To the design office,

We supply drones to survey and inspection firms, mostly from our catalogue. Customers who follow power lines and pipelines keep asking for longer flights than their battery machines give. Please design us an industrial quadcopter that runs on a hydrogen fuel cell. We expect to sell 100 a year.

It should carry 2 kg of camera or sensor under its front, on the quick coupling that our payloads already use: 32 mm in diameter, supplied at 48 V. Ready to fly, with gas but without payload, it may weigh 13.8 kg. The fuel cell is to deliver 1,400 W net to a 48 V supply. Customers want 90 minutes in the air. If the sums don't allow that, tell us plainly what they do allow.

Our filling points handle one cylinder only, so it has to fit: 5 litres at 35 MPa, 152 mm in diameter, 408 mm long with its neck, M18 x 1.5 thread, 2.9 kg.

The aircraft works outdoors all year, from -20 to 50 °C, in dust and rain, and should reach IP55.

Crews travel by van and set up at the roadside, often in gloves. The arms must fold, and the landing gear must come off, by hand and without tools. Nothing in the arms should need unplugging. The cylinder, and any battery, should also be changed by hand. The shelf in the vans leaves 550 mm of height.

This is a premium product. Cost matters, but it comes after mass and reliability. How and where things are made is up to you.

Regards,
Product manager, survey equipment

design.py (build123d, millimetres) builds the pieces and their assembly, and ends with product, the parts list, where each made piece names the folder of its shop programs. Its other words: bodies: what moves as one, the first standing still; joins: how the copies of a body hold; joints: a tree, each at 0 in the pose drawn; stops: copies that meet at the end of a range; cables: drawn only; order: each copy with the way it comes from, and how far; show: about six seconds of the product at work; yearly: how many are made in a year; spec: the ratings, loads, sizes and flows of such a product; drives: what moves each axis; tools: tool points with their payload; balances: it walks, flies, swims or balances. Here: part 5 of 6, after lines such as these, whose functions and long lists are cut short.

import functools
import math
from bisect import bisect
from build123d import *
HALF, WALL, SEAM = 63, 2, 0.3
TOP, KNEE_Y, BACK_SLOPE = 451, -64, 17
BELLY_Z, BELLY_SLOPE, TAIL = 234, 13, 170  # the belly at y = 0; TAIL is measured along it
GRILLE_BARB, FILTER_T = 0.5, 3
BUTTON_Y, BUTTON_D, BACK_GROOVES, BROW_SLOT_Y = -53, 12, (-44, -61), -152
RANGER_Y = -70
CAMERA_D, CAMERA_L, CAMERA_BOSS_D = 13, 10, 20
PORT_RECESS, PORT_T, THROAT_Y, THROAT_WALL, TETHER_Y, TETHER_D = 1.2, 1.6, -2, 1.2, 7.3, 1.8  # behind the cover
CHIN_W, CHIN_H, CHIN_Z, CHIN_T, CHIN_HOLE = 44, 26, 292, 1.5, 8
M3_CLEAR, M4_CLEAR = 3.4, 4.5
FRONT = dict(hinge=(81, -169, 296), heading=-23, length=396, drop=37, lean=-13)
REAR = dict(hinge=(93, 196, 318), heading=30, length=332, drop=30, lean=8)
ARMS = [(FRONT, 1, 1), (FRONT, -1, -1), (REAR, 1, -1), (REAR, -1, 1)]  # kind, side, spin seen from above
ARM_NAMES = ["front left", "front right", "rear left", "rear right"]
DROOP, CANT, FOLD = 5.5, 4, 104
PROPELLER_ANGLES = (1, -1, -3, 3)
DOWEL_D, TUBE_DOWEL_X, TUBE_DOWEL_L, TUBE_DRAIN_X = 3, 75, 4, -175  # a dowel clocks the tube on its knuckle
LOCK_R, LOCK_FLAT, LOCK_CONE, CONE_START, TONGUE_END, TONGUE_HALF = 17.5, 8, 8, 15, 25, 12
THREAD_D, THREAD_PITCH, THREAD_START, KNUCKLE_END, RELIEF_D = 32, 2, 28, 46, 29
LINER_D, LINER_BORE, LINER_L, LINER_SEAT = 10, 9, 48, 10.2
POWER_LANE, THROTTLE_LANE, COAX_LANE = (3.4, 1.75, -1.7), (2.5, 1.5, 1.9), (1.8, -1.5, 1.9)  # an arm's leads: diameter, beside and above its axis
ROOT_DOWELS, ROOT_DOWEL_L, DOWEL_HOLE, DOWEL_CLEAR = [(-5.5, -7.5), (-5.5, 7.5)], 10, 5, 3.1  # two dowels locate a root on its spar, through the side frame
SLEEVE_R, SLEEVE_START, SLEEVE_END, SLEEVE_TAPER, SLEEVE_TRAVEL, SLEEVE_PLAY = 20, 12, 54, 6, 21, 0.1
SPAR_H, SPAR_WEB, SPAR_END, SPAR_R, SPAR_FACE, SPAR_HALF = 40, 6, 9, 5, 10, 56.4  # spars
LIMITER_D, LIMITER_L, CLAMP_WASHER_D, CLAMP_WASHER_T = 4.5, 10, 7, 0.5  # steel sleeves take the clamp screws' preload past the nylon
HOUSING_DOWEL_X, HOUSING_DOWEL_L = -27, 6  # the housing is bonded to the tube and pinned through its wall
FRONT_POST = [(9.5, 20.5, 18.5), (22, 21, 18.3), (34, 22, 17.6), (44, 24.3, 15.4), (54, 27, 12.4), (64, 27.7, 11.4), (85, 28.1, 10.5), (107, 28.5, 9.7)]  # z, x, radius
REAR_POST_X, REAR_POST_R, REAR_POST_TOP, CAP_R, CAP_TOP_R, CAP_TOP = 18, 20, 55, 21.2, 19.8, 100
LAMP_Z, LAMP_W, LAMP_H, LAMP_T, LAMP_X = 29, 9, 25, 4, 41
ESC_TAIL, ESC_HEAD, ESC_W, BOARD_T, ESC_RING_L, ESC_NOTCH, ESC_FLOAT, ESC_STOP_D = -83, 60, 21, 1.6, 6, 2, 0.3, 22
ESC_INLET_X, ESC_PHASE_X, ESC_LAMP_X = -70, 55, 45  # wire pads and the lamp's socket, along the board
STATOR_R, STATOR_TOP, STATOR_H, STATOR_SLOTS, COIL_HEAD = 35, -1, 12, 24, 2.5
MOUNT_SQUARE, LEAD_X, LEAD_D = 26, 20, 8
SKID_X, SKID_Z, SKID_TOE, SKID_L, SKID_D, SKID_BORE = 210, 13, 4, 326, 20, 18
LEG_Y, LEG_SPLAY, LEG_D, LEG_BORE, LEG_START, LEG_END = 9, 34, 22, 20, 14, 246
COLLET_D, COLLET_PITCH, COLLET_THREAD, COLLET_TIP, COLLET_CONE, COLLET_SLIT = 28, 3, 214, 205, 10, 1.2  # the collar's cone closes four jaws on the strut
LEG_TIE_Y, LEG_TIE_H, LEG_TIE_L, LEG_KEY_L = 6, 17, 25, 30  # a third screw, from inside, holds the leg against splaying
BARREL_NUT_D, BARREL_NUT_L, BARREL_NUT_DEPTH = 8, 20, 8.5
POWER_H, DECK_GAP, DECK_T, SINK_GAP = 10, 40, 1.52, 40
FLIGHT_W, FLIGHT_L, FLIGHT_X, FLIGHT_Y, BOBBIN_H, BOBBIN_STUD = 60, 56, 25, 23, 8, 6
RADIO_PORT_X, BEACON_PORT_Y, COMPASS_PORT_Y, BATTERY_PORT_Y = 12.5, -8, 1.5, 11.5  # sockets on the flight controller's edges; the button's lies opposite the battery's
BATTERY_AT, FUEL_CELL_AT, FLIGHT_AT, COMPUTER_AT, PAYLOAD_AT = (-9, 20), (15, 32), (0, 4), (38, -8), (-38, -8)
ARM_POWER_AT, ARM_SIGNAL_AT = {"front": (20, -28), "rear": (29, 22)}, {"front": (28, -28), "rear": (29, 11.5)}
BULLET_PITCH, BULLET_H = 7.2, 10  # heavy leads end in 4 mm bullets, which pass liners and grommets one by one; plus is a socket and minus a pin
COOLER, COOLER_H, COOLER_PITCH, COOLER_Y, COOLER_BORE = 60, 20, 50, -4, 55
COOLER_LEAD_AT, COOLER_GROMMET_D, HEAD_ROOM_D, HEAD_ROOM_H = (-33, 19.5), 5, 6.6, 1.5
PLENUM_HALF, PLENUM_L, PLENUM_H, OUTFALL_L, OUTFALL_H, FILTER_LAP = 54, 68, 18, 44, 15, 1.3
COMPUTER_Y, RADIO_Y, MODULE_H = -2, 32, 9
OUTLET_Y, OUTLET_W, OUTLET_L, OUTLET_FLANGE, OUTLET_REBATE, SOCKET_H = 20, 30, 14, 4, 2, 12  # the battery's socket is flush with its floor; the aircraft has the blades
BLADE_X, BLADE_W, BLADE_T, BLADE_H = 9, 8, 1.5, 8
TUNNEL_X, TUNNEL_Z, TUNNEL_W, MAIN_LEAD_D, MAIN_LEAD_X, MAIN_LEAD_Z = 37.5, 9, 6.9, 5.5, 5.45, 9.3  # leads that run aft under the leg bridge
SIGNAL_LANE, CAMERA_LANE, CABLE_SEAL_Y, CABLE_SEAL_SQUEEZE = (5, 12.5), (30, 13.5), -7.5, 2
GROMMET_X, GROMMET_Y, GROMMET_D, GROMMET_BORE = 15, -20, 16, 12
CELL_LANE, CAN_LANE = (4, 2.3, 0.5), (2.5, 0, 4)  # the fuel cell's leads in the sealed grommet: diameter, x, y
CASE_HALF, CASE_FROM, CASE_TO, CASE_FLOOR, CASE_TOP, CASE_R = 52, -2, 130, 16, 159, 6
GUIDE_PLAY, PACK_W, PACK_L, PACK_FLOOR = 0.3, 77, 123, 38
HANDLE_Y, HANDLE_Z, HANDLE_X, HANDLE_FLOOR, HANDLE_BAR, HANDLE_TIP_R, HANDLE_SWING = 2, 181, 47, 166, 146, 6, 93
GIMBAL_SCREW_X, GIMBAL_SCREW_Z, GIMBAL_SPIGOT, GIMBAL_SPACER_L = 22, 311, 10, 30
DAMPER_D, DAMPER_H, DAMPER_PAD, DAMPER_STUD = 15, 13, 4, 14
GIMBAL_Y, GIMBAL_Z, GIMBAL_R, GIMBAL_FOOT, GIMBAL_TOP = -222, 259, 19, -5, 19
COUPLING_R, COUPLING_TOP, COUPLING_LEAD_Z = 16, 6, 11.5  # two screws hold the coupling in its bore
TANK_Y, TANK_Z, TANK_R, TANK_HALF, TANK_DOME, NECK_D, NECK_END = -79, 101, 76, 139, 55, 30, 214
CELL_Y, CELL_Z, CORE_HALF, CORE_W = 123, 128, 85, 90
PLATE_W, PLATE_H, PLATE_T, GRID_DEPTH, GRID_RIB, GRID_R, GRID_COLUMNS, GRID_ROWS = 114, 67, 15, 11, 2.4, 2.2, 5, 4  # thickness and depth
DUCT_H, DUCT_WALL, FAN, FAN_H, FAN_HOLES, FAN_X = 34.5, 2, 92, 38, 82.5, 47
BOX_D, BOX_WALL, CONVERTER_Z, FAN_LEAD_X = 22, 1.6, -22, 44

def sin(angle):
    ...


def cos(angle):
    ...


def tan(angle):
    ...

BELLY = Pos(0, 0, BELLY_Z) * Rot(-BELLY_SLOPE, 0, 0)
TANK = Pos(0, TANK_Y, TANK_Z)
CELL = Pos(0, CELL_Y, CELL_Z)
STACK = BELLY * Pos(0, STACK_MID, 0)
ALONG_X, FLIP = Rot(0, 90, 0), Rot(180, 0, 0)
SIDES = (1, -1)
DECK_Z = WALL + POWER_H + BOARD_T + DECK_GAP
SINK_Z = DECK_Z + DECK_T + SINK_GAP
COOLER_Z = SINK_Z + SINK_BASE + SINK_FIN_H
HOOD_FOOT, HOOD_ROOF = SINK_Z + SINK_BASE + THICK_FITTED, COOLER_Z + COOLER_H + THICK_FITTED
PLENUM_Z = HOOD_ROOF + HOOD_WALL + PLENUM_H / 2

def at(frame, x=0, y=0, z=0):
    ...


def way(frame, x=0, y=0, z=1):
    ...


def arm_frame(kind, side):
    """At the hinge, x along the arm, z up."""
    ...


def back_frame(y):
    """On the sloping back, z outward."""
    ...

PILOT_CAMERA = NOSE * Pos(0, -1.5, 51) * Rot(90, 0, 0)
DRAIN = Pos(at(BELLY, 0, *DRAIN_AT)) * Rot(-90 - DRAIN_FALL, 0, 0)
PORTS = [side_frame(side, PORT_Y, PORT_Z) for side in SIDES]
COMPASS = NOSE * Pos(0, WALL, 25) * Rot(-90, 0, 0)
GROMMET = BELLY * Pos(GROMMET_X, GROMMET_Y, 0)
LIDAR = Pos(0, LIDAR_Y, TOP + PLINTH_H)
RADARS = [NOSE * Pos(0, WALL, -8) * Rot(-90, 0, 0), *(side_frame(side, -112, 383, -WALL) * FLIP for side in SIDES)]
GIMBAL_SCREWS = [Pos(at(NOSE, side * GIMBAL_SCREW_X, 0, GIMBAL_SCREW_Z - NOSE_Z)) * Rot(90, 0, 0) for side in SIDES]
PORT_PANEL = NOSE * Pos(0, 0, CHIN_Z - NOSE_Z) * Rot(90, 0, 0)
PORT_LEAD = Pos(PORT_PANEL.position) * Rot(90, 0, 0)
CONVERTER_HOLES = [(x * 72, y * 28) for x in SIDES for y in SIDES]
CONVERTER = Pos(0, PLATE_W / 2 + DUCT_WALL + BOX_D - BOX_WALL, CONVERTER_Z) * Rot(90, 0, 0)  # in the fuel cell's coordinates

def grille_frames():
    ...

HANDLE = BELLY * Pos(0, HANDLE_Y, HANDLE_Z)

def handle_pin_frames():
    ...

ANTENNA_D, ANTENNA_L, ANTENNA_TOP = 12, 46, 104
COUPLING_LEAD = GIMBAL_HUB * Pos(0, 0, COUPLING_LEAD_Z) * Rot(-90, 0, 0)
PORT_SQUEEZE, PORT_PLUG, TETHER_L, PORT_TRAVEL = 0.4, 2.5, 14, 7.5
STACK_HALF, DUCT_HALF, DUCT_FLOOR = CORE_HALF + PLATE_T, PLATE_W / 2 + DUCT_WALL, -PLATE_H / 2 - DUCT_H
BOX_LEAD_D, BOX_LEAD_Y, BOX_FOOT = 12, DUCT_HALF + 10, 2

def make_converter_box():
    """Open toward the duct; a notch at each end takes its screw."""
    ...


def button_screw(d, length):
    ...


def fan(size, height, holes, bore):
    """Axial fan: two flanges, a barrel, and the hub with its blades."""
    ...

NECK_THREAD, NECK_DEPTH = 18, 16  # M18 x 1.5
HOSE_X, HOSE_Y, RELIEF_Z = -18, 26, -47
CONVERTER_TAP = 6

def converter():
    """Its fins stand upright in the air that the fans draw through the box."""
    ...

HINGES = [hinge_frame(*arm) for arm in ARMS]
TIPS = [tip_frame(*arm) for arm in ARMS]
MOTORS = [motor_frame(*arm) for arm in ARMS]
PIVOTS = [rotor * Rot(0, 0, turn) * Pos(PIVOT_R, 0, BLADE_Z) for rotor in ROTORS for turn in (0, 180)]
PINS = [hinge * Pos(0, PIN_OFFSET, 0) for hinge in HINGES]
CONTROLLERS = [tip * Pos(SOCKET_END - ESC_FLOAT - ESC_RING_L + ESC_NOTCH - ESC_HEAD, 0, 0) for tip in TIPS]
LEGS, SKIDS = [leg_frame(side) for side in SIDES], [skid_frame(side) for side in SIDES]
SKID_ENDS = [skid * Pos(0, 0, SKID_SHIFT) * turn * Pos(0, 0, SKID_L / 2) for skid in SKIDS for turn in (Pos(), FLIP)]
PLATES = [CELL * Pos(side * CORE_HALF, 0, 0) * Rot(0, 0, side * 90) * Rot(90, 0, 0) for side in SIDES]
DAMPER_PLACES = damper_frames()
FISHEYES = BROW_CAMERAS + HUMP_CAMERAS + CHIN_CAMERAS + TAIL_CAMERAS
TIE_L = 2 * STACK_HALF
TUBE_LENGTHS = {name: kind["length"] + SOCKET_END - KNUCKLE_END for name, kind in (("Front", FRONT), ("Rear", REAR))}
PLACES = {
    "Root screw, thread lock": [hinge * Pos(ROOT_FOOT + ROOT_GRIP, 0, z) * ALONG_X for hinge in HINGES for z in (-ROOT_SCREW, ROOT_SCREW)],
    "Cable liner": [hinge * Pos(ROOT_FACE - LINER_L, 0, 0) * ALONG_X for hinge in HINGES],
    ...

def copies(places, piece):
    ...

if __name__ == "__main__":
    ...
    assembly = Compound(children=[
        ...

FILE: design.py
        *copies([CELL * Pos(side * FAN_X, 0, DUCT_FLOOR - FAN_H) for side in SIDES], fan(FAN, FAN_H, FAN_HOLES, M4_CLEAR)),  # Stack fan
        *copies(PLACES["Fan screw"], button_screw(4, 45)),  # Fan screw
        CELL * make_converter_box(),  # Converter box-1
        CELL * CONVERTER * converter(),  # Boost converter-1
        *copies(PLACES["Converter screw"], button_screw(3, 6)),  # Converter screw
        *copies(PLACES["Box screw"], button_screw(3, 10)),  # Box screw
    ])


# ======== The product
def made(folder, material, finish, **more):
    return {"folder": folder, "material": material, "finish": finish, **more}


def unit(name, finish, grams, **more):
    return {"bought": name, "finish": finish, "grams": grams, **more}


def standard(name):
    return {"bought": name, "finish": "#3a3c3e zinc flake steel"}


def thread(male, d, pitch, start, end):
    return {"male": male, "d": d, "pitch": pitch, "from": list(start), "to": list(end)}


GREY, DARK, BLACK, ALLOY = "#4b4f52 paint", "#3c3f42 paint", "black plastic", "aluminium 6061-T6"
CARBON, BLACK_ALLOY, GREY_ALLOY = "#38383a plastic", "#1b1b1c anodised aluminium", "#55595c anodised aluminium"
FAIRINGS = [f"{name} fairing".capitalize() for name in ARM_NAMES]
PIECES = {
    "Hull": made("hull", "PA6-GF30", GREY),
    **{name: made(name.lower().replace(" ", "_"), "PA12", GREY) for name in (
        "Tail cage", "Upper shell", "Nose cover", "Battery lid", "Battery handle", "Arm pod", "Front motor housing", "Rear motor housing", "Antenna cap",
        "Left leg socket", "Right leg socket", "Leg collar", "Skid tee", "Grille", *FAIRINGS)},
    **{name: made(name.lower().replace(" ", "_"), "PA12", DARK) for name in ("Battery case", "Strap shoe")},
    **{name: made(name.lower().replace(" ", "_"), "aluminium A356", "#6b6d70 paint") for name in ("Gimbal bracket", "Gimbal plate")},
    **{name: made(name.lower().replace(" ", "_"), "PA12", BLACK) for name in ("Board ring", "Air duct", "Converter box", "Cooling duct")},
    **{name: made(name.lower().replace(" ", "_"), "foam", "#2a2a2c foam") for name in ("Hood gasket", "Fan gasket", "Trunk gasket", "Plug gasket", "Cable seal")},
    **{name: made(name.lower().replace(" ", "_"), ALLOY, GREY_ALLOY) for name in ("Motor base", "Clamp cap", "End plate")},
    **{name: made(name.lower().replace(" ", "_"), ALLOY, BLACK_ALLOY) for name in ("Motor bell", "Hub plate", "Belly rail", "Cylinder hanger")},
    **{name: made(name.lower().replace(" ", "_"), ALLOY, "aluminium") for name in ("Front spar", "Rear spar", "Leg bridge", "Bearing spacer", "Left side frame", "Right side frame")},  # the side frames are bent in T4, then aged to T6
    **{name: made(name.lower().replace(" ", "_"), "aluminium 5052-H32", finish) for name, finish in (
        ("Keel", "aluminium"), ("Avionics deck", "aluminium"), ("Cradle tray", BLACK_ALLOY), ("Cell hanger", BLACK_ALLOY))},
    **{name: made(name.lower().replace(" ", "_"), "FR4", "green") for name in ("Power board", "Flight controller", "Motor controller")},
    "Arm root": made("arm_root", "aluminium 7075-T6", GREY_ALLOY),
    "Arm knuckle": made("arm_knuckle", ALLOY, GREY_ALLOY, threads=[thread(True, THREAD_D, THREAD_PITCH, (KNUCKLE_END, 0, 0), (THREAD_START, 0, 0))]),
    "Lock sleeve": made("lock_sleeve", ALLOY, GREY_ALLOY, threads=[thread(False, THREAD_D, THREAD_PITCH, (TONGUE_END, 0, 0), (KNUCKLE_END - 3, 0, 0))]),
    "Hinge pin": made("hinge_pin", "stainless steel 303", "stainless steel"),
    "Motor shaft": made("motor_shaft", "stainless steel 303", "stainless steel"),
    "Blade bush": made("blade_bush", "stainless steel 303", "stainless steel"),
    "Shaft washer": made("shaft_washer", "stainless steel 303", "stainless steel"),
    "Rotor yoke": made("rotor_yoke", "mild steel S235", "black paint"),
    "Heat sink": made("heat_sink", "aluminium 6063-T6", "aluminium"),
    "Heat spreader": made("heat_spreader", "aluminium 6063-T6", "aluminium"),
    "Blade CCW": made("blade_ccw", "PA6-GF30", "#2c2e31 plastic"),
    "Blade CW": made("blade_cw", "PA6-GF30", "#2c2e31 plastic"),
    "Skid cap": made("skid_cap", "rubber EPDM", "#3c3f42 rubber"),
    "Port cover": made("port_cover", "rubber EPDM", "black rubber"),
    "Hanger insulator": made("hanger_insulator", "phenolic laminate", BLACK),
    "Eject spring": made("eject_spring", "stainless steel 304", "stainless steel"),
    "Front arm tube": unit(f"carbon tube 28 x 25 x {TUBE_LENGTHS['Front']}, slotted and drilled", CARBON, 64, material="carbon fibre"),
    "Rear arm tube": unit(f"carbon tube 28 x 25 x {TUBE_LENGTHS['Rear']}, slotted and drilled", CARBON, 52, material="carbon fibre"),
    "Leg tube": unit(f"carbon tube 22 x 20 x {LEG_END - LEG_START}, both ends notched, cross-drilled", CARBON, 24, material="carbon fibre"),
    "Skid tube": unit(f"carbon tube 20 x 18 x {SKID_L}", CARBON, 30, material="carbon fibre"),
    "Stator": unit("frameless brushless motor 7012, 24N28P, 120 rpm/V, 48 V 900 W, sensorless", "copper", 215),
    "Rotor magnets": unit("frameless brushless motor 7012, 24N28P, 120 rpm/V, 48 V 900 W, sensorless", "nickel", 46),
    "Bearing outer ring": {"bought": "BEARING 698"},  # with two rubber seals
    "Bearing inner ring": {"bought": "BEARING 698"},
    "Preload washer": unit("wave spring washer 16 x 18.8, free height 1.8, 20 N at 1", "stainless steel", 0.2, material="stainless steel 304"),
    "Hinge bush": unit("flanged bronze bush 6 x 8 x 10, dry", "bronze", 2.3, material="phosphor bronze"),
    "Hinge springs": unit("three disc springs DIN 2093 A 12.5 in series, free height 3, 660 N at 2.3", "stainless steel", 1.5, material="stainless spring steel 301"),
    "Friction washer": unit("PTFE friction washer 8.2 x 16 x 0.5", "white plastic", 0.15, material="PTFE"),
    "Wave spring": unit("wave spring washer 8.4 x 16, free height 2, 100 N at 1", "stainless steel", 0.4, material="stainless steel 304"),
    "Lidar": unit("360 degree scanning lidar, 12 V 6 W", GREY, 120),
    "Lidar window": unit("360 degree scanning lidar, 12 V 6 W", "#3f4a58 plastic", 25),
    "Fisheye camera": unit("fisheye camera module, M12 lens, 3.3 V 0.4 W", "#202428 plastic", 5),
    "Pilot camera": unit("pilot camera module, M12 lens, 3.3 V 0.5 W", "#202428 plastic", 6),
    "Radar": unit("60 GHz radar module, 5 V 1.5 W", "green plastic", 12),
    "Upward ranger": unit("infrared ranging module, 5 V 0.5 W", BLACK, 5),
    "Beacon": unit("LED beacon, 12 V 1 W", "clear", 1),
    "Power button": unit("piezo push button 12, IP68, with LED ring", "#25292c plastic", 6),
    "Compass": unit("three-axis magnetometer module, I2C, 3.3 V", "green plastic", 2),
    "Service socket": unit("sealed USB-C socket", BLACK, 2),
    "Inlet filter": unit("water-repellent filter foam 17 x 82 x 3, self-adhesive at its rim", "#2a2a2c foam", 0.3, material="foam"),
    "Exhaust filter": unit("water-repellent filter foam 46.6 x 17.6 x 3, self-adhesive at its rim", "#2a2a2c foam", 0.2, material="foam"),
    "Rim gasket": unit("closed-cell foam tape 1.5 x 0.9, self-adhesive", "#2a2a2c foam", 0.5, material="foam"),
    "Nose gasket": unit("silicone foam gasket, formed in place, 2 x 0.85", "#2a2a2c foam", 0.5, material="foam"),
    "Bulkhead seal": unit("closed-cell foam tape 2 x 3, self-adhesive", "#2a2a2c foam", 0.4, material="foam"),
    **{f"{side} sealant bead": unit("polyurethane sealant", "black rubber", 0.3, material="rubber") for side in ("Left", "Right")},
    **{name: unit("polyurethane sealant", "black rubber", 0.4, material="rubber") for name in ("Liner sealant", "Grommet sealant")},
    "Drain hose": unit("silicone hose 5.5 x 8 x 50", "black rubber", 1.5, material="silicone"),
    "Arm lamp": unit("LED navigation lamp, 12 V 1 W", "#9aa0a4 plastic", 2),
    "Payload port": unit("sealed payload socket panel, 48 V 3 A, with USB 3, CAN and trigger lines", BLACK, 8),
    "Payload coupling": unit("gimbal quick coupling with power and data contacts", BLACK, 32, threads=[thread(False, 3, 0.5, (side * COUPLING_R, 0, 0), (side * (COUPLING_R - 7), 0, 0)) for side in SIDES]),
    "Radio antenna": unit("2.4 / 5.8 GHz dipole antenna", BLACK, 6),
    "Satellite antenna": unit("multi-band RTK helix antenna", BLACK, 14),
    "Vision computer": unit("vision computer module, 12 V 15 W", "#25292c plastic", 60),
    "Radio": unit("video link and RTK receiver module, 12 V 6 W", "nickel", 25),
    "Cooling fan": unit("fan 60 x 20, 12 V 3 W, IP68, 9 L/s, 130 Pa", BLACK, 50),
    "Battery cells": unit("Li-ion battery pack 13S2P 21700, 48 V 12 Ah, 90 A, 120 A for 10 s, with management board (protection, thermistor, shunt, CAN, main switch with precharge)", "#3a6ea5 plastic", 2150),
    "Battery plug": unit("blade plug, 2 poles of 120 A and 6 signal pins, its leads potted", BLACK, 20),
    "Battery socket": unit("flanged blade socket, 2 recessed poles of 120 A and 6 signal pins, sealed at the back", BLACK, 16),
    "Grommet": unit("rubber grommet 12 x 16", "black rubber", 1, material="rubber EPDM"),
    "Spar grommet": unit(f"rubber grommet 6 x 8 for a {SPAR_WEB} panel", "black rubber", 0.3, material="rubber EPDM"),
    "Motor grommet": unit("rubber grommet 6 x 8 for a 3 panel", "black rubber", 0.3, material="rubber EPDM"),
    "Sink grommet": unit("rubber grommet 1.6 x 5 for a 3 panel", "black rubber", 0.2, material="rubber EPDM"),
    "Clamp sleeve": unit(f"round spacer {LIMITER_D} x 3.2 x {LIMITER_L}", "stainless steel", 0.6, material="stainless steel 304"),
    "Tie sleeve": unit(f"PTFE sleeving 4.2 x 5.2 x {2 * CORE_HALF - 1}", "black plastic", 2.7, material="PTFE"),
    "Cable liner": unit(f"nylon tube 10 x 9 x {LINER_L}", BLACK, 0.7, material="PA12"),
    "Cable tie": unit("cable tie 2.5 x 100", BLACK, 0.2, material="PA6"),
    "Gimbal spacer": unit(f"round spacer {GIMBAL_SPIGOT} x 3.2 x {GIMBAL_SPACER_L}", BLACK_ALLOY, 5.7, material=ALLOY),
    "Gimbal damper": unit("fail-safe rubber ball mount 15 x 13, M3, with interlocked ends", "black rubber", 3, material="rubber EPDM",
                          threads=[thread(False, 3, 0.5, (0, 0, -DAMPER_H / 2), (0, 0, 5.5 - DAMPER_H / 2)), thread(True, 3, 0.5, (0, 0, DAMPER_H / 2), (0, 0, DAMPER_H / 2 + DAMPER_STUD))]),
    "Board damper": unit("rubber bobbin 8 x 8, M3", "black rubber", 1.5, material="rubber NR", threads=[thread(False, 3, 0.5, (0, 0, BOBBIN_H), (0, 0, BOBBIN_H - 5)), thread(True, 3, 0.5, (0, 0, 0), (0, 0, -BOBBIN_STUD))]),
    "Pillar": unit("hexagon spacer M3 x 40, male-female", "aluminium", 2.7, material=ALLOY, threads=[thread(False, 3, 0.5, (0, 0, DECK_GAP), (0, 0, DECK_GAP - 8)), thread(True, 3, 0.5, (0, 0, 0), (0, 0, -6))]),
    "Hydrogen cylinder": unit("type III hydrogen cylinder, 5 L, 35 MPa", "#0a0a0b paint", 2900, threads=[thread(False, NECK_THREAD, 1.5, (-NECK_END, 0, 0), (NECK_DEPTH + 3 - NECK_END, 0, 0))]),
    "Regulator": unit("hydrogen regulator 35 MPa to 0.5 bar, with shut-off, fill nipple, thermal relief and pressure sensor", "#55575a paint", 250, threads=[thread(True, NECK_THREAD, 1.5, (0, 0, 0), (NECK_DEPTH, 0, 0))]),
    "Cylinder strap": unit("20 mm rubber-backed webbing strap with over-centre buckle and safety catch, 600 N", "#3a3a3c fabric", 40, material="fabric"),
    "Saddle pad": unit("self-adhesive rubber pad 26 x 56 x 1", "black rubber", 2, material="rubber EPDM"),
    "Fuel cell core": unit("open-cathode PEM cell pack, 66 cells, 40 V 1520 W, with current collectors, insulating end sheets, two thermistors and cell-voltage taps", "#2a2a2c plastic", 1370),
    "Gas valve": unit("hydrogen solenoid valve, M5, 12 V 2 W", "stainless steel", 30, threads=[thread(True, 5, 0.8, (0, 0, 0), (0, 0, -6))]),
    "Bonded seal": unit("bonded seal M5, 5.7 x 9 x 1, stainless with NBR lip", "stainless steel", 0.3, material="stainless steel 304"),
    "Tie springs": unit("five conical spring washers DIN 6796 M4 in series, free height 6.5, 1500 N at 6", "stainless steel", 1.9, material="stainless spring steel 301"),
    "Stack fan": unit("fan 92 x 38, 12 V 24 W, IP68, with PWM input and tacho", "#9b9d9f plastic", 185),
    "Boost converter": unit("fuel cell controller and boost converter, 30-66 V to 52 V, 1600 W, fused, with CAN and run input, potted to IP67", "aluminium", 290,
                            threads=[thread(False, 3, 0.5, (x, y, 0), (x, y, CONVERTER_TAP)) for x, y in CONVERTER_HOLES]),
    "Gap filler": unit("thermal gap filler, two-part silicone, 3.5 W/mK", "#8fa3b8 rubber", 2, material="silicone"),  # poured round the bridge's transistors, 0.5 thick over them
    "Keel nut": {"bought": "CLINCH M4"},
    "Board standoff": {"bought": "STANDOFF M3x10"},
    "Socket standoff": {"bought": "STANDOFF M3x6"},
    "Motor insert": {"bought": "INSERT M3x5"},
    "Fan insert": {"bought": "INSERT M4x6"},
    "Frame stud": {"bought": "STUD M3x10"},
    "Deck nut": {"bought": "CLINCH M3"},
    "Barrel nut": unit(f"cross dowel M4, {BARREL_NUT_D} x {BARREL_NUT_L}", "stainless steel", 7, material="stainless steel 304", threads=[thread(False, 4, 0.7, (-BARREL_NUT_D / 2, 0, 0), (BARREL_NUT_D / 2, 0, 0))]),
    "Drag ring": {"bought": "ORING 28x1.5"},
    "Port seal": {"bought": "ORING 6x1.5"},
    "Lidar seal": {"bought": "ORING 45x1.5"},
    # The tie nuts get thread lock too; the other machine screws have a nylon patch.
    **{name: standard(size) for name, size in {
        "Shell screw": "TAPPING 2.9x9.5", "Gimbal screw, thread lock": "ISO4762 M3x40", "Coupling screw, thread lock": "ISO7380 M3x8", "Clamp screw, thread lock": "ISO4762 M3x16", "Motor screw, thread lock": "ISO4762 M3x8",
        "Root screw, thread lock": "ISO4762 M4x16", "Board screw": "ISO7380 M3x6", "Pin screw, thread lock": "ISO7380 M4x8", "Small screw": "ISO7380 M3x8", "Box screw": "ISO7380 M3x10",
        "Cooler screw": "ISO4762 M3x40", "Shaft screw, thread lock": "ISO7380 M4x10", "Cradle screw, thread lock": "ISO7380 M4x8", "Leg screw, thread lock": "ISO7380 M4x16",
        "Leg tie screw, thread lock": f"ISO10642 M4x{LEG_TIE_L}", "Frame nut": "ISO10511 M3", "Deck screw": "ISO7380 M3x8", "Leg key": f"ISO2338 4x{LEG_KEY_L}", "Module screw": "ISO7380 M3x12", "Converter screw": "ISO7380 M3x6",
        "Rail screw, thread lock": "ISO7380 M4x18", "Blade screw, thread lock": "ISO7380 M4x20", "Fan screw": "ISO7380 M4x45", "Tie nut": "ISO4032 M4", "Damper nut": "ISO10511 M3",
        "Hanger screw, thread lock": "ISO7380 M3x12", "Clamp washer": "ISO7089 M3", "Housing dowel": f"ISO2338 3x{HOUSING_DOWEL_L}",
        "Pin washer": "ISO7089 M4", "Root dowel": f"ISO2338 3x{ROOT_DOWEL_L}", "Tube dowel": f"ISO2338 3x{TUBE_DOWEL_L}", "Tie rod": f"ROD M4x{TIE_L}", "Port plug, thread lock": "ISO7380 M5x8", "Handle pin": "ISO2338 3x16"}.items()},
}


def named(piece, *numbers):
    return [f"{piece}-{n}" for n in numbers]


def of_arm(piece, k, each=1):
    """The copies of a piece that belong to arm k."""
    return named(piece, *range(k * each + 1, (k + 1) * each + 1))


def end_piece(piece, k):
    return f"{'Front' if k < 2 else 'Rear'} {piece}-{k % 2 + 1}"


def blades_of(k):
    return named("Blade CCW" if ARMS[k][2] > 0 else "Blade CW", *((1, 2) if k < 2 else (3, 4)))


def put(names, frame=Pos(), x=0, y=0, z=1, travel=40):
    """A step of the assembly: the copies come from that direction of the frame."""
    return {"put": [names] if isinstance(names, str) else names, "from": way(frame, x, y, z), "travel": travel}


def each(piece, *numbers, travel=25, z=1):
    """Copies that each come in along their own axis."""
    return [put(f"{piece}-{n}", PLACES[piece][n - 1], z=z, travel=travel) for n in numbers]


def span(first, count):
    return range(first, first + count)


def group(name, steps):
    return {"group": name, "steps": steps}


def arm_steps(k):
    """The tube is bonded and wiped before the sleeve comes over it. The leads are threaded from the motor's end, bullets first."""
    hinge, motor, name, n = HINGES[k], MOTORS[k], ARM_NAMES[k], k + 1
    outward, below = dict(frame=hinge, x=1, z=0), dict(frame=motor, z=-1)
    rings = lambda j: [f"Bearing outer ring-{2 * k + j}", f"Bearing inner ring-{2 * k + j}"]
    antenna = [put(f"Radio antenna-{n}", **below, travel=100)] if k < 2 else [put(f"Satellite antenna-{k - 1}", motor), put(f"Antenna cap-{k - 1}", motor, travel=50)]
    washers = of_arm("Friction washer", k, 4)
    return [
        group(f"{name} rotor", [{"put": [f"Motor bell-{n}"]}, put(f"Motor shaft-{n}", **below), put(f"Rotor yoke-{n}", motor), put(f"Rotor magnets-{n}", motor)]),
        group(f"{name} motor", [{"put": [f"Motor base-{n}"]}, put(f"Motor grommet-{n}", motor, travel=10), put(rings(2), **below), put(f"Stator-{n}", **below), put(f"@{name} rotor", **below),
                                put(f"Bearing spacer-{n}", motor), put(f"Preload washer-{n}", motor), put(rings(1), motor), put(f"Shaft washer-{n}", motor), put(f"Shaft screw, thread lock-{n}", motor)]),
        group(f"{name} head", [{"put": [end_piece("motor housing", k)]}, put(of_arm("Motor insert", k, 4), **below), *each("Clamp sleeve", *span(2 * k + 1, 2)), *antenna, *each("Arm lamp", n),
                               put(f"@{name} motor", **below), put(of_arm("Motor screw, thread lock", k, 4), **below, travel=50)]),
        group(f"{name} controller", [{"put": [f"Motor controller-{n}"]}, *(put(f"{piece}-{n}", CONTROLLERS[k], z=-1, travel=20) for piece in ("Gap filler", "Heat spreader")),
                                     *each("Board ring", *span(2 * k + 1, 2)), {"put": [f"Cable tie-{n}"], "in_place": "tied"}]),
        group(f"{name} sleeve", [{"put": [f"Lock sleeve-{n}"]}, *each("Drag ring", n, travel=10)]),
        group(f"{name} arm", [{"put": [f"Arm knuckle-{n}"]}, *each("Hinge bush", *span(2 * k + 1, 2)), put(end_piece("arm tube", k), **outward), *each("Tube dowel", n),
                              put(f"@{name} sleeve", **outward, travel=380), *([put(f"Arm pod-{n}", **outward, travel=110)] if k < 2 else []),
                              put(f"@{name} controller", **outward, travel=130), put(f"Clamp cap-{n}", TIPS[k], z=-1), put(f"@{name} head", **outward), *each("Housing dowel", n),
                              *each("Clamp washer", *span(2 * k + 1, 2)), *each("Clamp screw, thread lock", *span(2 * k + 1, 2)), put(f"Hub plate-{2 * k + 1}", **below), put(of_arm("Blade bush", k, 2), **below), put(washers[::2], **below),
                              put(blades_of(k), **below), put(washers[1::2], **below), put(of_arm("Wave spring", k, 2), **below), put(f"Hub plate-{2 * k + 2}", **below),
                              put(of_arm("Blade screw, thread lock", k, 2), **below)]),
        put(f"@{name} arm", **outward), *each("Hinge pin", n, travel=45), *each("Hinge springs", n), *each("Pin washer", n), *each("Pin screw, thread lock", n)]


def leg_steps(k):
    name, n = ("left leg", "right leg")[k], k + 1
    return [group(f"{name} socket", [{"put": [f"{name.capitalize()} socket-1"]}, *each("Barrel nut", n, travel=40), *each("Leg key", n, travel=40), {**put(f"Leg collar-{n}", LEGS[k], z=-1, travel=30), "lead": COLLET_PITCH, "at": at(LEGS[k])}]),
            put(f"@{name} socket", x=SIDES[k], z=0), *each("Leg screw, thread lock", *span(2 * k + 1, 2)),
            {"put": [f"Leg tie screw, thread lock-{n}"], "path": [[-SIDES[k] * 35, 0, 0], [0, 180 * sin(BELLY_SLOPE), 180 * cos(BELLY_SLOPE)]]},
            group(name, [{"put": [f"Skid tee-{n}"]}, put(f"Skid tube-{n}", SKIDS[k], travel=200), put(f"Leg tube-{n}", LEGS[k]), *(put(f"Skid cap-{j + 1}", SKID_ENDS[j]) for j in span(2 * k, 2))]),
            put(f"@{name}", LEGS[k], z=-1, travel=50)]


def camera_steps(*numbers):
    return [put(f"Fisheye camera-{n}", FISHEYES[n - 1], travel=20) for n in numbers]


# The frame is built and doweled on the bench. Arms and fuel cell go on while the power board lies open, and are plugged in before the deck covers it.
ORDER = [
    {"put": ["Hull-1"]}, group("cage", [{"put": ["Tail cage-1"]}, put(named("Eject spring", 1, 2), BELLY, travel=20)]),
    put("@cage", BELLY, z=-1, travel=80), *each("Shell screw", *span(5, 4)), *camera_steps(5, 6, 7, 8),
    put("Grommet-1", BELLY, z=-1, travel=10), put("Payload port-1", PORT_PANEL),
    *(group(f"{name} side", [{"put": [f"{name.capitalize()} side frame-1"]}, *each("Deck nut", *span(first, 3), travel=10)]) for name, first in (("left", 1), ("right", 4))),
    group("frame", [{"put": ["Keel-1"]}, *each("Keel nut", *span(1, 6)), put(named("Board standoff", 1, 2, 3, 4) + named("Socket standoff", 1, 2) + named("Frame stud", *span(1, 8)), BELLY, z=-1),
                    put("Battery plug-1", BELLY), put("Plug gasket-1", BELLY), *each("Small screw", 5, 6), put("@left side", BELLY), put("@right side", BELLY), *each("Frame nut", *span(1, 8), travel=10),
                    put("Front spar-1", BELLY, travel=60), put("Spar grommet-1", y=1, z=0, travel=10), put("Rear spar-1", BELLY, y=-1, z=0), *each("Root dowel", *span(1, 8), travel=12)]),
    put("@frame", BELLY, travel=170), put(named("Belly rail", 1, 2), BELLY, z=-1), *each("Rail screw, thread lock", *span(1, 6)),
    put("Cable seal-1", BELLY, travel=150), put("Leg bridge-1", BELLY, travel=150), *leg_steps(0), *leg_steps(1),
    {"put": ["Left sealant bead-1", "Right sealant bead-1"], "in_place": "poured"},
    *(step for k in range(4) for step in (*(put(copy, HINGES[k], x=1, z=0, travel=70) for copy in (f"{FAIRINGS[k]}-1", f"Arm root-{k + 1}")), *each("Root screw, thread lock", *span(2 * k + 1, 2), travel=80),
                                            *each("Cable liner", k + 1, travel=85))),

    *each("Gimbal spacer", 1, 2), put("Gimbal bracket-1", GIMBAL_SCREWS[0]), *each("Gimbal screw, thread lock", 1, 2, travel=50),
    *(put(f"Gimbal damper-{k + 1}", frame, z=-1) for k, frame in enumerate(DAMPER_PLACES)), *each("Damper nut", *span(1, 4), travel=12),
    put("Gimbal plate-1", z=-1), *each("Small screw", *span(7, 4), travel=12), put("Payload coupling-1", z=-1), *each("Coupling screw, thread lock", 1, 2, travel=12),
    put("Power board-1", BELLY, travel=150), *each("Pillar", 1, 2, 3, 4),
    *(step for k in range(4) for step in arm_steps(k)),
    group("cradle", [{"put": ["Cradle tray-1"]}, put(named("Cylinder hanger", 1, 2), z=-1), *each("Cradle screw, thread lock", *span(5, 4)), put(named("Saddle pad", 1, 2), z=-1)]),
    put("@cradle", z=-1), *each("Cradle screw, thread lock", *span(1, 4)), put(named("Cell hanger", 1, 2), z=-1), *each("Cradle screw, thread lock", *span(9, 4)),
    *(group(f"end {n}", [{"put": [f"End plate-{n}"]}, *each("Port seal", 2 * n - 1, 2 * n, z=-1)]) for n in (1, 2)),
    group("stack", [{"put": ["Fuel cell core-1"]}, put("@end 2", PLATES[1]), *(put(named(piece, 1, 2, 3, 4), x=1, z=0, travel=210) for piece in ("Tie rod", "Tie sleeve")), put("@end 1", PLATES[0]),
                    *each("Tie springs", *span(1, 8)), *each("Tie nut", *span(1, 8)), *each("Bonded seal", 1, 2, 3, 4), *each("Port plug, thread lock", 1, 2), *each("Gas valve", 1, 2)]),
    group("converter", [{"put": ["Converter box-1"]}, put("Boost converter-1", y=-1, z=0), *each("Converter screw", 1, 2, 3, 4)]),
    group("fuel cell", [{"put": ["Air duct-1"]}, *each("Fan insert", *span(1, 8)), put("@stack", travel=80), *each("Small screw", 11, 12), put("@converter", y=1, z=0), *each("Box screw", 1, 2, travel=35),
                        put(named("Stack fan", 1, 2), z=-1), *each("Fan screw", *span(1, 8), travel=55), put(named("Hanger insulator", 1, 2))]),
    put("@fuel cell", z=-1), *each("Hanger screw, thread lock", *span(1, 4), travel=15), put("Drain hose-1", DRAIN, travel=15),
    {"put": [*named("Liner sealant", 1, 2), "Grommet sealant-1"], "in_place": "poured"},
    group("deck", [{"put": ["Avionics deck-1"]}, put(named("Board damper", 1, 2, 3, 4), BELLY), *each("Damper nut", *span(5, 4)), put("Flight controller-1", BELLY), *each("Board screw", 1, 2, 3, 4)]),
    put("@deck", BELLY, travel=100), *each("Deck screw", *span(1, 6)), *each("Pillar", 5, 6, 7, 8),
    group("cooler", [{"put": ["Heat sink-1"]}, put("Sink grommet-1", BELLY, z=-1, travel=10), put(["Vision computer-1", "Radio-1"], BELLY, z=-1), *each("Module screw", *span(1, 6)),
                     put("Cooling fan-1", BELLY), *each("Cooler screw", 1, 2, 3, 4, travel=50)]),
    put("@cooler", BELLY), *each("Small screw", 1, 2, 3, 4),
    *(group(f"grille {k + 1}", [{"put": [f"Grille-{k + 1}"]}, put(f"Inlet filter-{k + 1}", frame, z=-1)]) for k, frame in enumerate(grille_frames())),
    group("nose", [{"put": ["Nose cover-1"]}, *camera_steps(1, 2), put("Pilot camera-1", PILOT_CAMERA), put("Radar-1", RADARS[0]), put("Compass-1", COMPASS),
                   *(put(f"@grille {k + 1}", frame) for k, frame in enumerate(grille_frames()))]),
    group("duct", [{"put": ["Cooling duct-1"]}, put(["Fan gasket-1", "Hood gasket-1"], BELLY, z=-1, travel=60), *each("Trunk gasket", 1, 2)]),
    group("head", [{"put": ["Upper shell-1"]}, *camera_steps(3, 4), put("Radar-2", RADARS[1], travel=20), put("Radar-3", RADARS[2], travel=20), put("Upward ranger-1"), *each("Beacon", 1, 2),
                   put("Power button-1", back_frame(BUTTON_Y)), *each("Service socket", 1, 2, z=-1), *each("Port cover", 1, 2),
                   put("@duct", BELLY, y=-1, z=0, travel=180),
                   *({"put": [f"Exhaust filter-{k + 1}"], "path": [[-side * (PLENUM_HALF + FILTER_T / 2), 0, 0], [100 * v for v in way(BELLY, 0, 0, -1)]]} for k, side in enumerate(SIDES)),
                   {"put": ["Nose gasket-1"], "in_place": "poured"}, put("@nose", y=-1, z=0), *each("Shell screw", *span(9, 4)),
                   put("Lidar seal-1"), put(["Lidar-1", "Lidar window-1"]), *each("Shell screw", *span(13, 4)), put("Bulkhead seal-1", BELLY, z=-1, travel=90)]),
    put("Rim gasket-1", BELLY, travel=130), put("@head", BELLY, travel=130), *each("Shell screw", 1, 2, 3, 4),
    group("cylinder", [{"put": ["Hydrogen cylinder-1"]}, put("Regulator-1", x=-1, z=0)]),
    {"put": ["@cylinder"], "path": [[0, 0, -12], [0, -320, 0]]}, put(named("Strap shoe", 1, 2), z=-1), {"put": named("Cylinder strap", 1, 2), "in_place": "tied"},
    group("battery", [{"put": ["Battery case-1"]}, put("Battery socket-1", BELLY, z=-1), put("Battery cells-1", BELLY, travel=130), put("Battery lid-1", BELLY, travel=60), put("Battery handle-1", BELLY),
                      *(put(f"Handle pin-{k + 1}", frame) for k, frame in enumerate(handle_pin_frames()))]),
    put("@battery", BELLY, travel=170)]

UNLOCKED = 360 * SLEEVE_TRAVEL / THREAD_PITCH
BLADE_SWING, BLADE_RANGE, BLADE_SPLAY = 90, (-126, 140), 55


def stowed_propeller(k):
    """Both blades point back along the arm, splayed to clear the legs and the fuel cell."""
    name = ARM_NAMES[k]
    return {f"{name} rotor": 90 - PROPELLER_ANGLES[k] + ARMS[k][2] * BLADE_SPLAY, f"{name} blade 1": BLADE_SWING, f"{name} blade 2": -BLADE_SWING}


BODIES, JOINTS, STOPS, DRIVES = {"frame": ["Hull-1"], "battery handle": ["Battery handle-1"]}, [], [], []
# Glue is retaining compound in the motors, tape on the pads, filters and gaskets, gap filler on the controllers, heat-conducting epoxy under the clamp caps, and epoxy elsewhere.
JOINS = [
    *([f"Fisheye camera-{n}", seat, "glue"] for n, seat in zip(span(1, 8), [s for s in ("Nose cover-1", "Upper shell-1", "Hull-1", "Tail cage-1") for _ in SIDES])),
    *([part, seat, "glue"] for part, seat in (
        ("Pilot camera-1", "Nose cover-1"), ("Radar-1", "Nose cover-1"), ("Radar-2", "Upper shell-1"), ("Radar-3", "Upper shell-1"), ("Upward ranger-1", "Upper shell-1"), ("Payload port-1", "Hull-1"),
        ("Power button-1", "Upper shell-1"), ("Compass-1", "Nose cover-1"), ("Rim gasket-1", "Hull-1"), ("Nose gasket-1", "Upper shell-1"), ("Bulkhead seal-1", "Upper shell-1"),
        ("Left sealant bead-1", "Hull-1"), ("Right sealant bead-1", "Hull-1"), ("Grommet sealant-1", "Grommet-1"), ("Cable seal-1", "Keel-1"), ("Plug gasket-1", "Battery plug-1"),
        ("Cooling duct-1", "Upper shell-1"), *((gasket, "Cooling duct-1") for gasket in ("Hood gasket-1", "Fan gasket-1", *named("Trunk gasket", 1, 2))),
        ("Battery lid-1", "Battery case-1"), ("Battery cells-1", "Battery case-1"), ("Battery socket-1", "Battery case-1"),
        ("Leg key-1", "Left leg socket-1"), ("Leg key-2", "Right leg socket-1"))),
    ["Battery case-1", "Tail cage-1", "snap"], ["Drain hose-1", "Tail cage-1", "press"], ["Grommet-1", "Hull-1", "snap"], ["Spar grommet-1", "Front spar-1", "snap"], ["Sink grommet-1", "Heat sink-1", "snap"],
    *([socket, leg, how] for socket, leg in (("Left leg socket-1", "Leg tube-1"), ("Right leg socket-1", "Leg tube-2")) for how in ("clamp", "snap")),
    *([f"Deck nut-{n}", f"{'Left' if n < 4 else 'Right'} side frame-1", "press"] for n in span(1, 6)),
    *([copy, "Keel-1", "press"] for copy in named("Keel nut", *span(1, 6)) + named("Frame stud", *span(1, 8)) + named("Board standoff", *span(1, 4)) + named("Socket standoff", 1, 2)),
    *([copy, "Air duct-1", "press"] for copy in named("Fan insert", *span(1, 8))),
    *([f"Skid cap-{n}", f"Skid tube-{(n + 1) // 2}", "press"] for n in span(1, 4)),
    *(join for n in (1, 2) for join in (
        [f"Grille-{n}", "Nose cover-1", "snap"], [f"Inlet filter-{n}", f"Grille-{n}", "glue"], [f"Exhaust filter-{n}", "Upper shell-1", "glue"], [f"Service socket-{n}", "Upper shell-1", "glue"],
        [f"Eject spring-{n}", "Tail cage-1", "glue"], [f"Beacon-{n}", "Upper shell-1", "glue"], [f"Handle pin-{n}", "Battery lid-1", "glue"], [f"Liner sealant-{n}", f"Cable liner-{n}", "glue"],
        [f"Leg tube-{n}", f"Skid tee-{n}", "glue"], [f"Skid tube-{n}", f"Skid tee-{n}", "glue"], [f"Saddle pad-{n}", f"Cylinder hanger-{n}", "glue"],
        [f"Cylinder strap-{n}", f"Cylinder hanger-{n}", "tie"], [f"Cylinder strap-{n}", "Hydrogen cylinder-1", "tie"], [f"Cylinder strap-{n}", f"Strap shoe-{n}", "tie"],
        [f"Arm pod-{n}", f"Front arm tube-{n}", "glue"], [f"Radio antenna-{n}", f"Front motor housing-{n}", "glue"],
        [f"Satellite antenna-{n}", f"Rear motor housing-{n}", "glue"], [f"Antenna cap-{n}", f"Rear motor housing-{n}", "glue"]))]

for k, name in enumerate(ARM_NAMES):
    n, boom, housing = k + 1, end_piece("arm tube", k), end_piece("motor housing", k)
    BODIES[f"{name} arm"] = [
        boom, housing, *(named("Arm pod", n) + named("Radio antenna", n) if k < 2 else named("Satellite antenna", k - 1) + named("Antenna cap", k - 1)),
        *(copy for piece, count in (("Arm knuckle", 1), ("Hinge bush", 2), ("Motor controller", 1), ("Gap filler", 1), ("Heat spreader", 1), ("Board ring", 2), ("Cable tie", 1), ("Arm lamp", 1), ("Tube dowel", 1),
                                    ("Housing dowel", 1), ("Clamp sleeve", 2), ("Clamp washer", 2), ("Clamp screw, thread lock", 2), ("Clamp cap", 1), ("Motor insert", 4), ("Preload washer", 1),
                                    ("Motor base", 1), ("Motor grommet", 1), ("Motor screw, thread lock", 4), ("Stator", 1), ("Bearing outer ring", 2)) for copy in of_arm(piece, k, count))]
    BODIES[f"{name} sleeve"] = named("Lock sleeve", n) + named("Drag ring", n)
    BODIES[f"{name} rotor"] = [copy for piece, count in (
        ("Motor bell", 1), ("Rotor yoke", 1), ("Rotor magnets", 1), ("Motor shaft", 1), ("Shaft washer", 1), ("Shaft screw, thread lock", 1), ("Bearing inner ring", 2), ("Hub plate", 2),
        ("Bearing spacer", 1), ("Blade bush", 2), ("Friction washer", 4), ("Wave spring", 2), ("Blade screw, thread lock", 2)) for copy in of_arm(piece, k, count)]
    JOINS += [[f"{FAIRINGS[k]}-1", "Hull-1", "glue"], *([copy, f"{'Front' if k < 2 else 'Rear'} spar-1", "press"] for copy in of_arm("Root dowel", k, 2)),
              [f"Cable liner-{n}", f"{'Front' if k < 2 else 'Rear'} spar-1", "glue"], [f"Motor grommet-{n}", f"Motor base-{n}", "snap"],
              [f"Gap filler-{n}", f"Heat spreader-{n}", "glue"], [f"Gap filler-{n}", f"Motor controller-{n}", "glue"], *([copy, f"Motor controller-{n}", "glue"] for copy in of_arm("Board ring", k, 2)),
              [f"Cable tie-{n}", f"Motor controller-{n}", "tie"], [boom, f"Arm knuckle-{n}", "glue"], [f"Tube dowel-{n}", f"Arm knuckle-{n}", "press"], [f"Clamp cap-{n}", boom, "glue"],
              [f"Clamp cap-{n}", f"Heat spreader-{n}", "glue"], [housing, boom, "glue"], [f"Housing dowel-{n}", housing, "glue"], *([copy, housing, "glue"] for copy in of_arm("Clamp sleeve", k, 2)),
              [f"Arm lamp-{n}", housing, "glue"], [f"Stator-{n}", f"Motor base-{n}", "glue"],
              [f"Rotor magnets-{n}", f"Rotor yoke-{n}", "glue"], [f"Rotor yoke-{n}", f"Motor bell-{n}", "glue"], [f"Motor shaft-{n}", f"Motor bell-{n}", "glue"],
              *([copy, f"Arm knuckle-{n}", "press"] for copy in of_arm("Hinge bush", k, 2)), *([copy, housing, "press"] for copy in of_arm("Motor insert", k, 4)),
              [f"Bearing outer ring-{2 * n}", f"Motor base-{n}", "press"],
              *([copy, f"Motor shaft-{n}", "press"] for copy in of_arm("Bearing inner ring", k, 2))]
    JOINTS += [  # the sleeve locks an arm open; the friction of its bushes, 1.4 N m, holds it folded
        {"name": f"{name} fold", "type": "hinge", "on": "frame", "moves": f"{name} arm", "at": at(PINS[k]), "axis": way(HINGES[k]), "range": [0, FOLD],
         "after": {f"{name} lock": UNLOCKED, **stowed_propeller(k), **stowed_propeller((k + 2) % 4)}, "holds_by": [f"Hinge bush-{2 * n}", f"Arm root-{n}"]},
        {"name": f"{name} lock", "type": "screw", "on": f"{name} arm", "moves": f"{name} sleeve", "at": at(HINGES[k], THREAD_START), "axis": way(HINGES[k], 1, 0, 0), "range": [0, UNLOCKED], "pitch": THREAD_PITCH,
         "comes_out": True, "holds_by": [f"Drag ring-{n}", boom]},
        {"name": f"{name} rotor", "type": "hinge", "on": f"{name} arm", "moves": f"{name} rotor", "at": at(MOTORS[k]), "axis": way(MOTORS[k])}]
    for j, blade in enumerate(blades_of(k)):
        BODIES[f"{name} blade {j + 1}"] = [blade]
        JOINTS.append({"name": f"{name} blade {j + 1}", "type": "hinge", "on": f"{name} rotor", "moves": f"{name} blade {j + 1}", "at": at(PIVOTS[2 * k + j]), "axis": way(MOTORS[k]),
                       "range": sorted(ARMS[k][2] * end for end in BLADE_RANGE), "holds_by": [f"Friction washer-{4 * k + 2 * j + 2}", blade]})
    STOPS += [{"joint": f"{name} fold", "at": end, "between": [f"Arm knuckle-{n}", f"Arm root-{n}"]} for end in (0, FOLD)]
    # 39 N in hover at 3500 rpm and 1.05 N m; 70 N at 4650 rpm and 1.85 N m
    DRIVES.append({"joint": f"{name} rotor", "by": [f"Stator-{n}", f"Rotor magnets-{n}"], "rated": 1.6, "peak": 2.8, "speed": 27900, "brake": False})

for k, name in enumerate(("left", "right")):
    BODIES[f"{name} leg collar"], BODIES[f"{name} port cover"] = named("Leg collar", k + 1), named("Port cover", k + 1)
    JOINTS.append({"name": f"{name} port cover", "type": "slide", "on": "frame", "moves": f"{name} port cover", "at": at(PORTS[k], 0, TETHER_Y), "axis": way(PORTS[k]), "range": [0, PORT_TRAVEL],
                   "holds_by": [f"Port cover-{k + 1}", "Upper shell-1"]})  # out on its tether, it is bent aside
    JOINTS.append({"name": f"{name} leg collar", "type": "screw", "on": "frame", "moves": f"{name} leg collar", "at": at(LEGS[k], 0, 0, COLLET_THREAD), "axis": way(LEGS[k], z=-1), "range": [0, 4 * 360],
                   "pitch": COLLET_PITCH, "comes_out": True, "holds_by": [f"Leg collar-{k + 1}", f"{name.capitalize()} leg socket-1"]})
JOINTS.append({"name": "battery handle", "type": "hinge", "on": "frame", "moves": "battery handle", "at": at(HANDLE), "axis": [1, 0, 0], "range": [0, HANDLE_SWING], "holds_by": "hand"})


def lead(d, finish, corners, body="frame", then=(), bend=3.6):
    """A cable through the corners, each rounded to bend x d; then names, for a corner's number, the body that carries it and those after it."""
    points, through = [Vector(corner) for corner in corners], []
    for k, point in enumerate(points):
        body = dict(then).get(k, body)
        before, after = ((points[j + 1] - points[j]).normalized() for j in (max(k - 1, 0), min(k, len(points) - 2)))
        half, radius = before.get_angle(after) / 2, bend * d
        stations = [(point, after)]
        if half > 2:
            reach, middle = radius * tan(half), point + (after - before).normalized() * radius * (1 / cos(half) - 1)
            stations = [(point - before * reach, before), *[(middle, (before + after).normalized())] * (half > 20), (point + after * reach, after)]
        for place, heading in stations:
            if not through or (place - Vector(through[-1][1])).length > 1:
                through.append([body, [round(v, 2) for v in place], [round(v, 3) for v in heading]])
    return {"d": d, "finish": finish, "through": through}


def path(frame, *points):
    return [at(frame, *point) for point in points]


RED, SHEATH = "#8a1c18 rubber", "black rubber"
POWER_TOP, FLIGHT_TOP, COMPUTER_Z = WALL + POWER_H + BOARD_T, DECK_Z + DECK_T + BOBBIN_H + BOARD_T, SINK_Z - MODULE_H / 2
ARCH_Z, SHELF_Z, PLUG_FACE = 40, 78, OUTLET_Y - OUTLET_L / 2 - OUTLET_FLANGE
COIL_FROM, COIL_STEP, COIL_RADII = 38, 9.5, (2.4, 5, 9, *[10] * 7, 9, 5, 2.4)  # a corner every quarter turn


def arm_cables(k):
    """Power, throttle and antenna leads go from the body through the fold and the tube. Three loose turns in the tube hold 50 of slack: the fold draws out 27, and with the arm open
    the controller comes that far out of the tube, for the motor's bullets and the lamp's plug."""
    kind, side, _ = ARMS[k]
    end, body, arm, motor, board = ("front", "rear")[k // 2], f"{ARM_NAMES[k]} arm", arm_frame(kind, side), MOTORS[k], CONTROLLERS[k]
    out = side * (1 if kind is FRONT else -1)

    def run(finish, d, a, b, start, finish_at):
        """a and b: its lane beside and above the arm's axis."""
        tunnel = path(BELLY, (side * (TUNNEL_X + a), -16.5, TUNNEL_Z + b), (side * (TUNNEL_X + a), 143 - b, TUNNEL_Z + b)) * (kind is REAR)
        corners = [*start, *tunnel, *path(arm, (-68 - b * (kind is REAR), out * a, b), (-30, out * a, b))]
        lane = math.degrees(math.atan2(b, out * a))
        coil = [(COIL_FROM + j * COIL_STEP, r * cos(lane + 90 * j), r * sin(lane + 90 * j)) for j, r in enumerate(COIL_RADII)]
        return lead(d, finish, [*corners, *path(arm, (30, out * a, b), *coil), *finish_at], then={len(corners): body}, bend=3.2)

    def from_socket(place, a, along, height, rise):
        x, y = side * place[end][0], place[end][1] + along
        return path(STACK, (x, y, POWER_TOP + height), (x + side * a, y, ARCH_Z + rise), *[(x + side * a, 57 + rise, ARCH_Z + rise)] * (kind is REAR))

    radio_x = side * (18 if kind is FRONT else 24)
    radio = path(STACK, (radio_x, RADIO_Y, SINK_Z - MODULE_H), (radio_x, RADIO_Y, SHELF_Z), (radio_x, -56 if kind is FRONT else 56, SHELF_Z))
    antenna = (FRONT_POST[-1][1] - 2.5, ANTENNA_TOP - ANTENNA_L) if kind is FRONT else (REAR_POST_X, REAR_POST_TOP + 4)
    mouth, tail, pole, (power_d, apart, above) = ESC_HEAD, ESC_TAIL, BULLET_PITCH / 2, POWER_LANE
    return [
        *(run(finish, power_d, apart * j * out, above, from_socket(ARM_POWER_AT, apart * j * out, j * pole, BULLET_H, 0), path(board, (tail - 6, j * pole, -2.6), (ESC_INLET_X, j * pole, -2.6)))
          for finish, j in ((RED, 1), (SHEATH, -1))),
        run(SHEATH, *THROTTLE_LANE, from_socket(ARM_SIGNAL_AT, 0, 0, 4.2, 4), path(board, (tail - 8, 0, 3), (tail, 0, 3))),
        run(SHEATH, *COAX_LANE, radio, [*path(board, *((x, -7.5 * out, 3.9) for x in (tail - 10, tail - 5, mouth + 10))), *path(motor, (antenna[0], 0, kind["drop"] + 4), (antenna[0], 0, antenna[1]))]),
        *(lead(2.7, SHEATH, [*path(board, (ESC_PHASE_X, BULLET_PITCH * j, -2.3), (mouth + 6, BULLET_PITCH * j, -2.3)),
                             *path(motor, *((LEAD_X + 2.4 * abs(j) - 1.6, 1.4 * j, z) for z in (kind["drop"] - 3, STATOR_TOP)))], body) for j in (-1, 0, 1)),
        lead(1.6, SHEATH, [*path(board, (ESC_LAMP_X + 3, 0, 3), (mouth + 6, 0, 3)),
                           *path(motor, (LEAD_X - 16, 7 * out, kind["drop"] + 1), (LEAD_X + 2, 5.5 * out, LAMP_Z), (LEAD_X + 7.5, 0, LAMP_Z), (LAMP_X + 1 - LAMP_T, 0, LAMP_Z))], body)]


def sensor_cable(start, frame, depth, clear=12):
    """From a port to the back of a sensor that looks along the frame's z."""
    return lead(1.6, SHEATH, [*start, *path(frame, (0, 0, -depth - clear), (0, 0, -depth))])


def front_port(x):
    return path(STACK, (x, -17, COMPUTER_Z), (x, -54, COMPUTER_Z))


def flight_port(side, y, out):
    return path(STACK, (side * FLIGHT_W / 2, y, FLIGHT_TOP + 2), (side * out, y, FLIGHT_TOP + 2))


def side_port(side, y):
    return path(STACK, (side * 35, y, COMPUTER_Z), (side * 50, y, COMPUTER_Z))


def into_converter(x, y=0, above=16):
    return path(CELL, (x, BOX_LEAD_Y + y, PLATE_H / 2 + above), (x, BOX_LEAD_Y + y, 13))


def fuel_cell_lead(finish, start, lane, side=1):
    """Down through the grommet from the height at which start ends, and aft between the stack and its hangers."""
    d, x, y = lane[0], side * lane[1], lane[2]
    return lead(d, finish, [*path(STACK, *start), *path(GROMMET, (x, y, start[-1][2]), (x, y, -22 + y), (x, 40, -22 + y)), at(CELL, GROMMET_X + x, -45, PLATE_H / 2 + 13 - y), *into_converter(x, -y, 16 - y)])


VALVES = [plate * Pos(0, 0, 17) for plate in PLACES["Gas valve"]]
INLET = max(PLACES["Gas valve"], key=lambda frame: -frame.position.Y)
REGULATOR = TANK * Pos(HOSE_X - NECK_END, 0, 0)

# Rails, and what they feed:
# 48 V bus (39 to 54.6 V): the battery (90 A, 120 A for 10 s) on two 10 AWG leads and an XT90, and the fuel cell's boost converter on two 12 AWG leads with bullets, both to the power board.
#   Hover at 15.8 kg takes 1900 W, 40 A. The fuel cell gives 1400 W of it after its fans and converter, 29 A, and the battery the rest: 490 of its 576 Wh last 59 minutes, and the 120 g of hydrogen 76.
#   Under 15.2 kg the hydrogen runs out first. Full thrust takes 92 A at 48 V and 103 A at 43 V;
#   below 43 V the motors don't reach 4650 rpm, so the flight controller lands there.
#   The power button's lead goes through the flight controller's copper and the battery's signal pins to the management board. That precharges the bus and closes the main switch;
#   on a long press it drops the converter's run line, which shuts the hydrogen valves and the converter's output, and opens the switch. Pulling the battery drops the run line too.
#   Each arm: 14 AWG pair with 60 A bullets, 10 A in hover and 26 A at peak, to its motor controller, which limits the phase current to 35 A (2.8 N m)
#   and whose six hybrid polymer capacitors bear 10 A of ripple, against 6.3 in hover;
#   three 16 AWG phase leads with bullets to the stator (no encoder, no brake); the lamp on the controller's own 12 V.
#   Payload: 48 V, 3 A fuse, to the port on the nose, and its data lead from the computer; one sheath takes both on to the gimbal coupling.
# 40 V, 38 A: the stack, to the boost converter, whose own 12 V drives both stack fans (each with a lead for PWM and tacho) and both gas valves, and which reads the stack's thermistors and cell taps
#   The fans draw 88 L/s through the stack, which its 1600 W of heat warm by 16 K: full power up to 45 C outside. Above that the converter holds the cells at 68 C, with 84 % of the current at 50 C;
#   in frost it slows the fans, and warms the stack under load before take-off.
# 12 V, 1 A, fused, from the power board: flight controller (throttle to each motor controller, both beacons, compass, CAN to the battery and the boost converter, a link to the computer, and the radio with its link).
# 12 V, 4 A, fused, from the power board, which also backs the flight controller's rail through a diode: vision computer (nine cameras, three radars, lidar, ranger, cooling fan, video to the radio
#   and two service sockets, each on one lead). Four coaxial leads go from the radio to the antennas.
CABLES = [
    *(cable for k in range(4) for cable in arm_cables(k)),
    *(lead(MAIN_LEAD_D, finish, [*path(BELLY, (x, PLUG_FACE, MAIN_LEAD_Z), (x, -12, MAIN_LEAD_Z)), *path(STACK, (x, 51, POWER_TOP + 5), (x, 44.6, POWER_TOP + 5))])
      for finish, x in ((RED, BATTERY_AT[0] + MAIN_LEAD_X), (SHEATH, BATTERY_AT[0] - MAIN_LEAD_X))),
    *(lead(d, finish, path(BELLY, (x, OUTLET_Y, PACK_FLOOR), (x, OUTLET_Y, CASE_FLOOR + SOCKET_H)))
      for d, finish, x in ((MAIN_LEAD_D, RED, BLADE_X), (MAIN_LEAD_D, SHEATH, -BLADE_X), (2.5, SHEATH, 0))),  # from the cells to their socket
    lead(2.5, SHEATH, [*flight_port(1, BATTERY_PORT_Y, 44), *path(STACK, (44, 50, FLIGHT_TOP + 2), (44, 50, 26), (SIGNAL_LANE[0], 50, 26)),
                       *path(BELLY, *((SIGNAL_LANE[0], y, SIGNAL_LANE[1]) for y in (-14, PLUG_FACE)))]),
    sensor_cable([*flight_port(-1, BATTERY_PORT_Y, 47), *path(STACK, (-56.5, 14, SINK_Z), (-57.5, 29, HOOD_ROOF - 8), (-57.5, 29, PLENUM_Z + 15))], back_frame(BUTTON_Y), 11),
    sensor_cable([*flight_port(-1, COMPASS_PORT_Y, 53), *path(STACK, (-53, -42, SINK_Z - 8), (-52, -46, HOOD_ROOF), (-25, -62, HOOD_ROOF))], COMPASS * FLIP, 4),
    lead(2.5, SHEATH, path(STACK, (RADIO_PORT_X, FLIGHT_L / 2, FLIGHT_TOP + 2), (RADIO_PORT_X, 50, FLIGHT_TOP + 2), (RADIO_PORT_X, 50, COMPUTER_Z), (RADIO_PORT_X, RADIO_Y + 8.5, COMPUTER_Z))),
    *(fuel_cell_lead(finish, [(FUEL_CELL_AT[0] + j * BULLET_PITCH / 2, FUEL_CELL_AT[1], z) for z in (POWER_TOP + BULLET_H, 47)], CELL_LANE, j)
      for finish, j in ((RED, 1), (SHEATH, -1))),
    fuel_cell_lead(SHEATH, [(0, y, FLIGHT_TOP + 2) for y in (FLIGHT_L / 2, 40)], CAN_LANE),
    *(lead(4, SHEATH, [*path(CELL, (side * 80, 40, PLATE_H / 2), (side * 80, 40, PLATE_H / 2 + 16)), *into_converter(side * 10)]) for side in SIDES),
    *(lead(1.6, finish, path(CELL, (side * FAN_LEAD_X, FAN / 2 - 1, DUCT_FLOOR - 12 - k), (side * FAN_LEAD_X, BOX_LEAD_Y + k, DUCT_FLOOR - 12 - k), (side * FAN_LEAD_X, BOX_LEAD_Y + k, -57)))
      for side in SIDES for finish, k in ((RED, 1.7), (SHEATH, 0), ("#b8a030 rubber", -1.7))),
    lead(2.5, SHEATH, [*path(CELL, (-28, 42, PLATE_H / 2), (-28, 42, PLATE_H / 2 + 11)), *into_converter(-28, 0, 11)]),
    *(lead(2, SHEATH, [valve.position + Vector(0, 0, 8), valve.position + Vector(0, 0, PLATE_H / 2 + 9), at(CELL, -STACK_HALF - 8, 52, PLATE_H / 2 + 9), *into_converter(x, 0, 9)]) for valve, x in zip(VALVES, (-76, -68))),
    lead(2, SHEATH, [*path(REGULATOR, (0, 6, 26), (0, 40, 26)), at(CELL, -STACK_HALF - 12, 50, PLATE_H / 2 + 9), *into_converter(-60, 0, 9)]),
    lead(6, SHEATH, [*path(REGULATOR, (0, HOSE_Y, 0), (0, HOSE_Y + 30, 0)), *path(INLET, (0, 0, 62), (0, 0, 38))]),  # hydrogen at 0.5 bar, to the inlet valve
    lead(4, SHEATH, path(STACK, (*FLIGHT_AT, POWER_TOP + 4.2), (*FLIGHT_AT, FLIGHT_TOP - BOARD_T - 4.2))),
    lead(3.5, SHEATH, path(STACK, (*COMPUTER_AT, POWER_TOP + 10.5), (*COMPUTER_AT, 32), (38.5, -13, 58), (38.5, -13, 68), (32, -13, SINK_Z - MODULE_H))),
    lead(3, SHEATH, [*path(STACK, (*PAYLOAD_AT, POWER_TOP + 7), (*PAYLOAD_AT, 36), (-1.3, -20, 36)), *path(PORT_LEAD, (-1.3, 0, -30), (-1.3, 0, 0))]),
    lead(2.5, SHEATH, [*path(STACK, (8, -12, SINK_Z - MODULE_H), (8, -12, 74), (8, -54, 74)), *path(PORT_LEAD, (1.55, 0, -38), (1.55, 0, 0))]),
    lead(3.5, SHEATH, [*path(PORT_LEAD, (0, 0, CHIN_T), (0, 0, 11)), *path(COUPLING_LEAD, (0, 0, GIMBAL_R + 9), (0, 0, COUPLING_R / 2))]),
    lead(2.5, SHEATH, path(STACK, (0, -FLIGHT_L / 2, FLIGHT_TOP + 2), (0, -38, FLIGHT_TOP + 2), (0, -38, COMPUTER_Z), (0, -17, COMPUTER_Z))),
    lead(2.5, SHEATH, path(STACK, (0, 13, COMPUTER_Z), (0, 23.5, COMPUTER_Z))),
    lead(1.6, SHEATH, path(STACK, (COOLER_LEAD_AT[0], 13, COMPUTER_Z - 2), (*COOLER_LEAD_AT, COMPUTER_Z - 2), (*COOLER_LEAD_AT, COOLER_Z + COOLER_H / 2), (-26.5, 9, COOLER_Z + COOLER_H / 2))),
    sensor_cable(front_port(5), PILOT_CAMERA, CAMERA_L), sensor_cable(front_port(-5), RADARS[0] * FLIP, 6),
    sensor_cable(front_port(10), LIDAR, 20), sensor_cable([*front_port(-10), at(STACK, -10, -50, PLENUM_Z + 16)], Pos(0, RANGER_Y, TOP), 8),
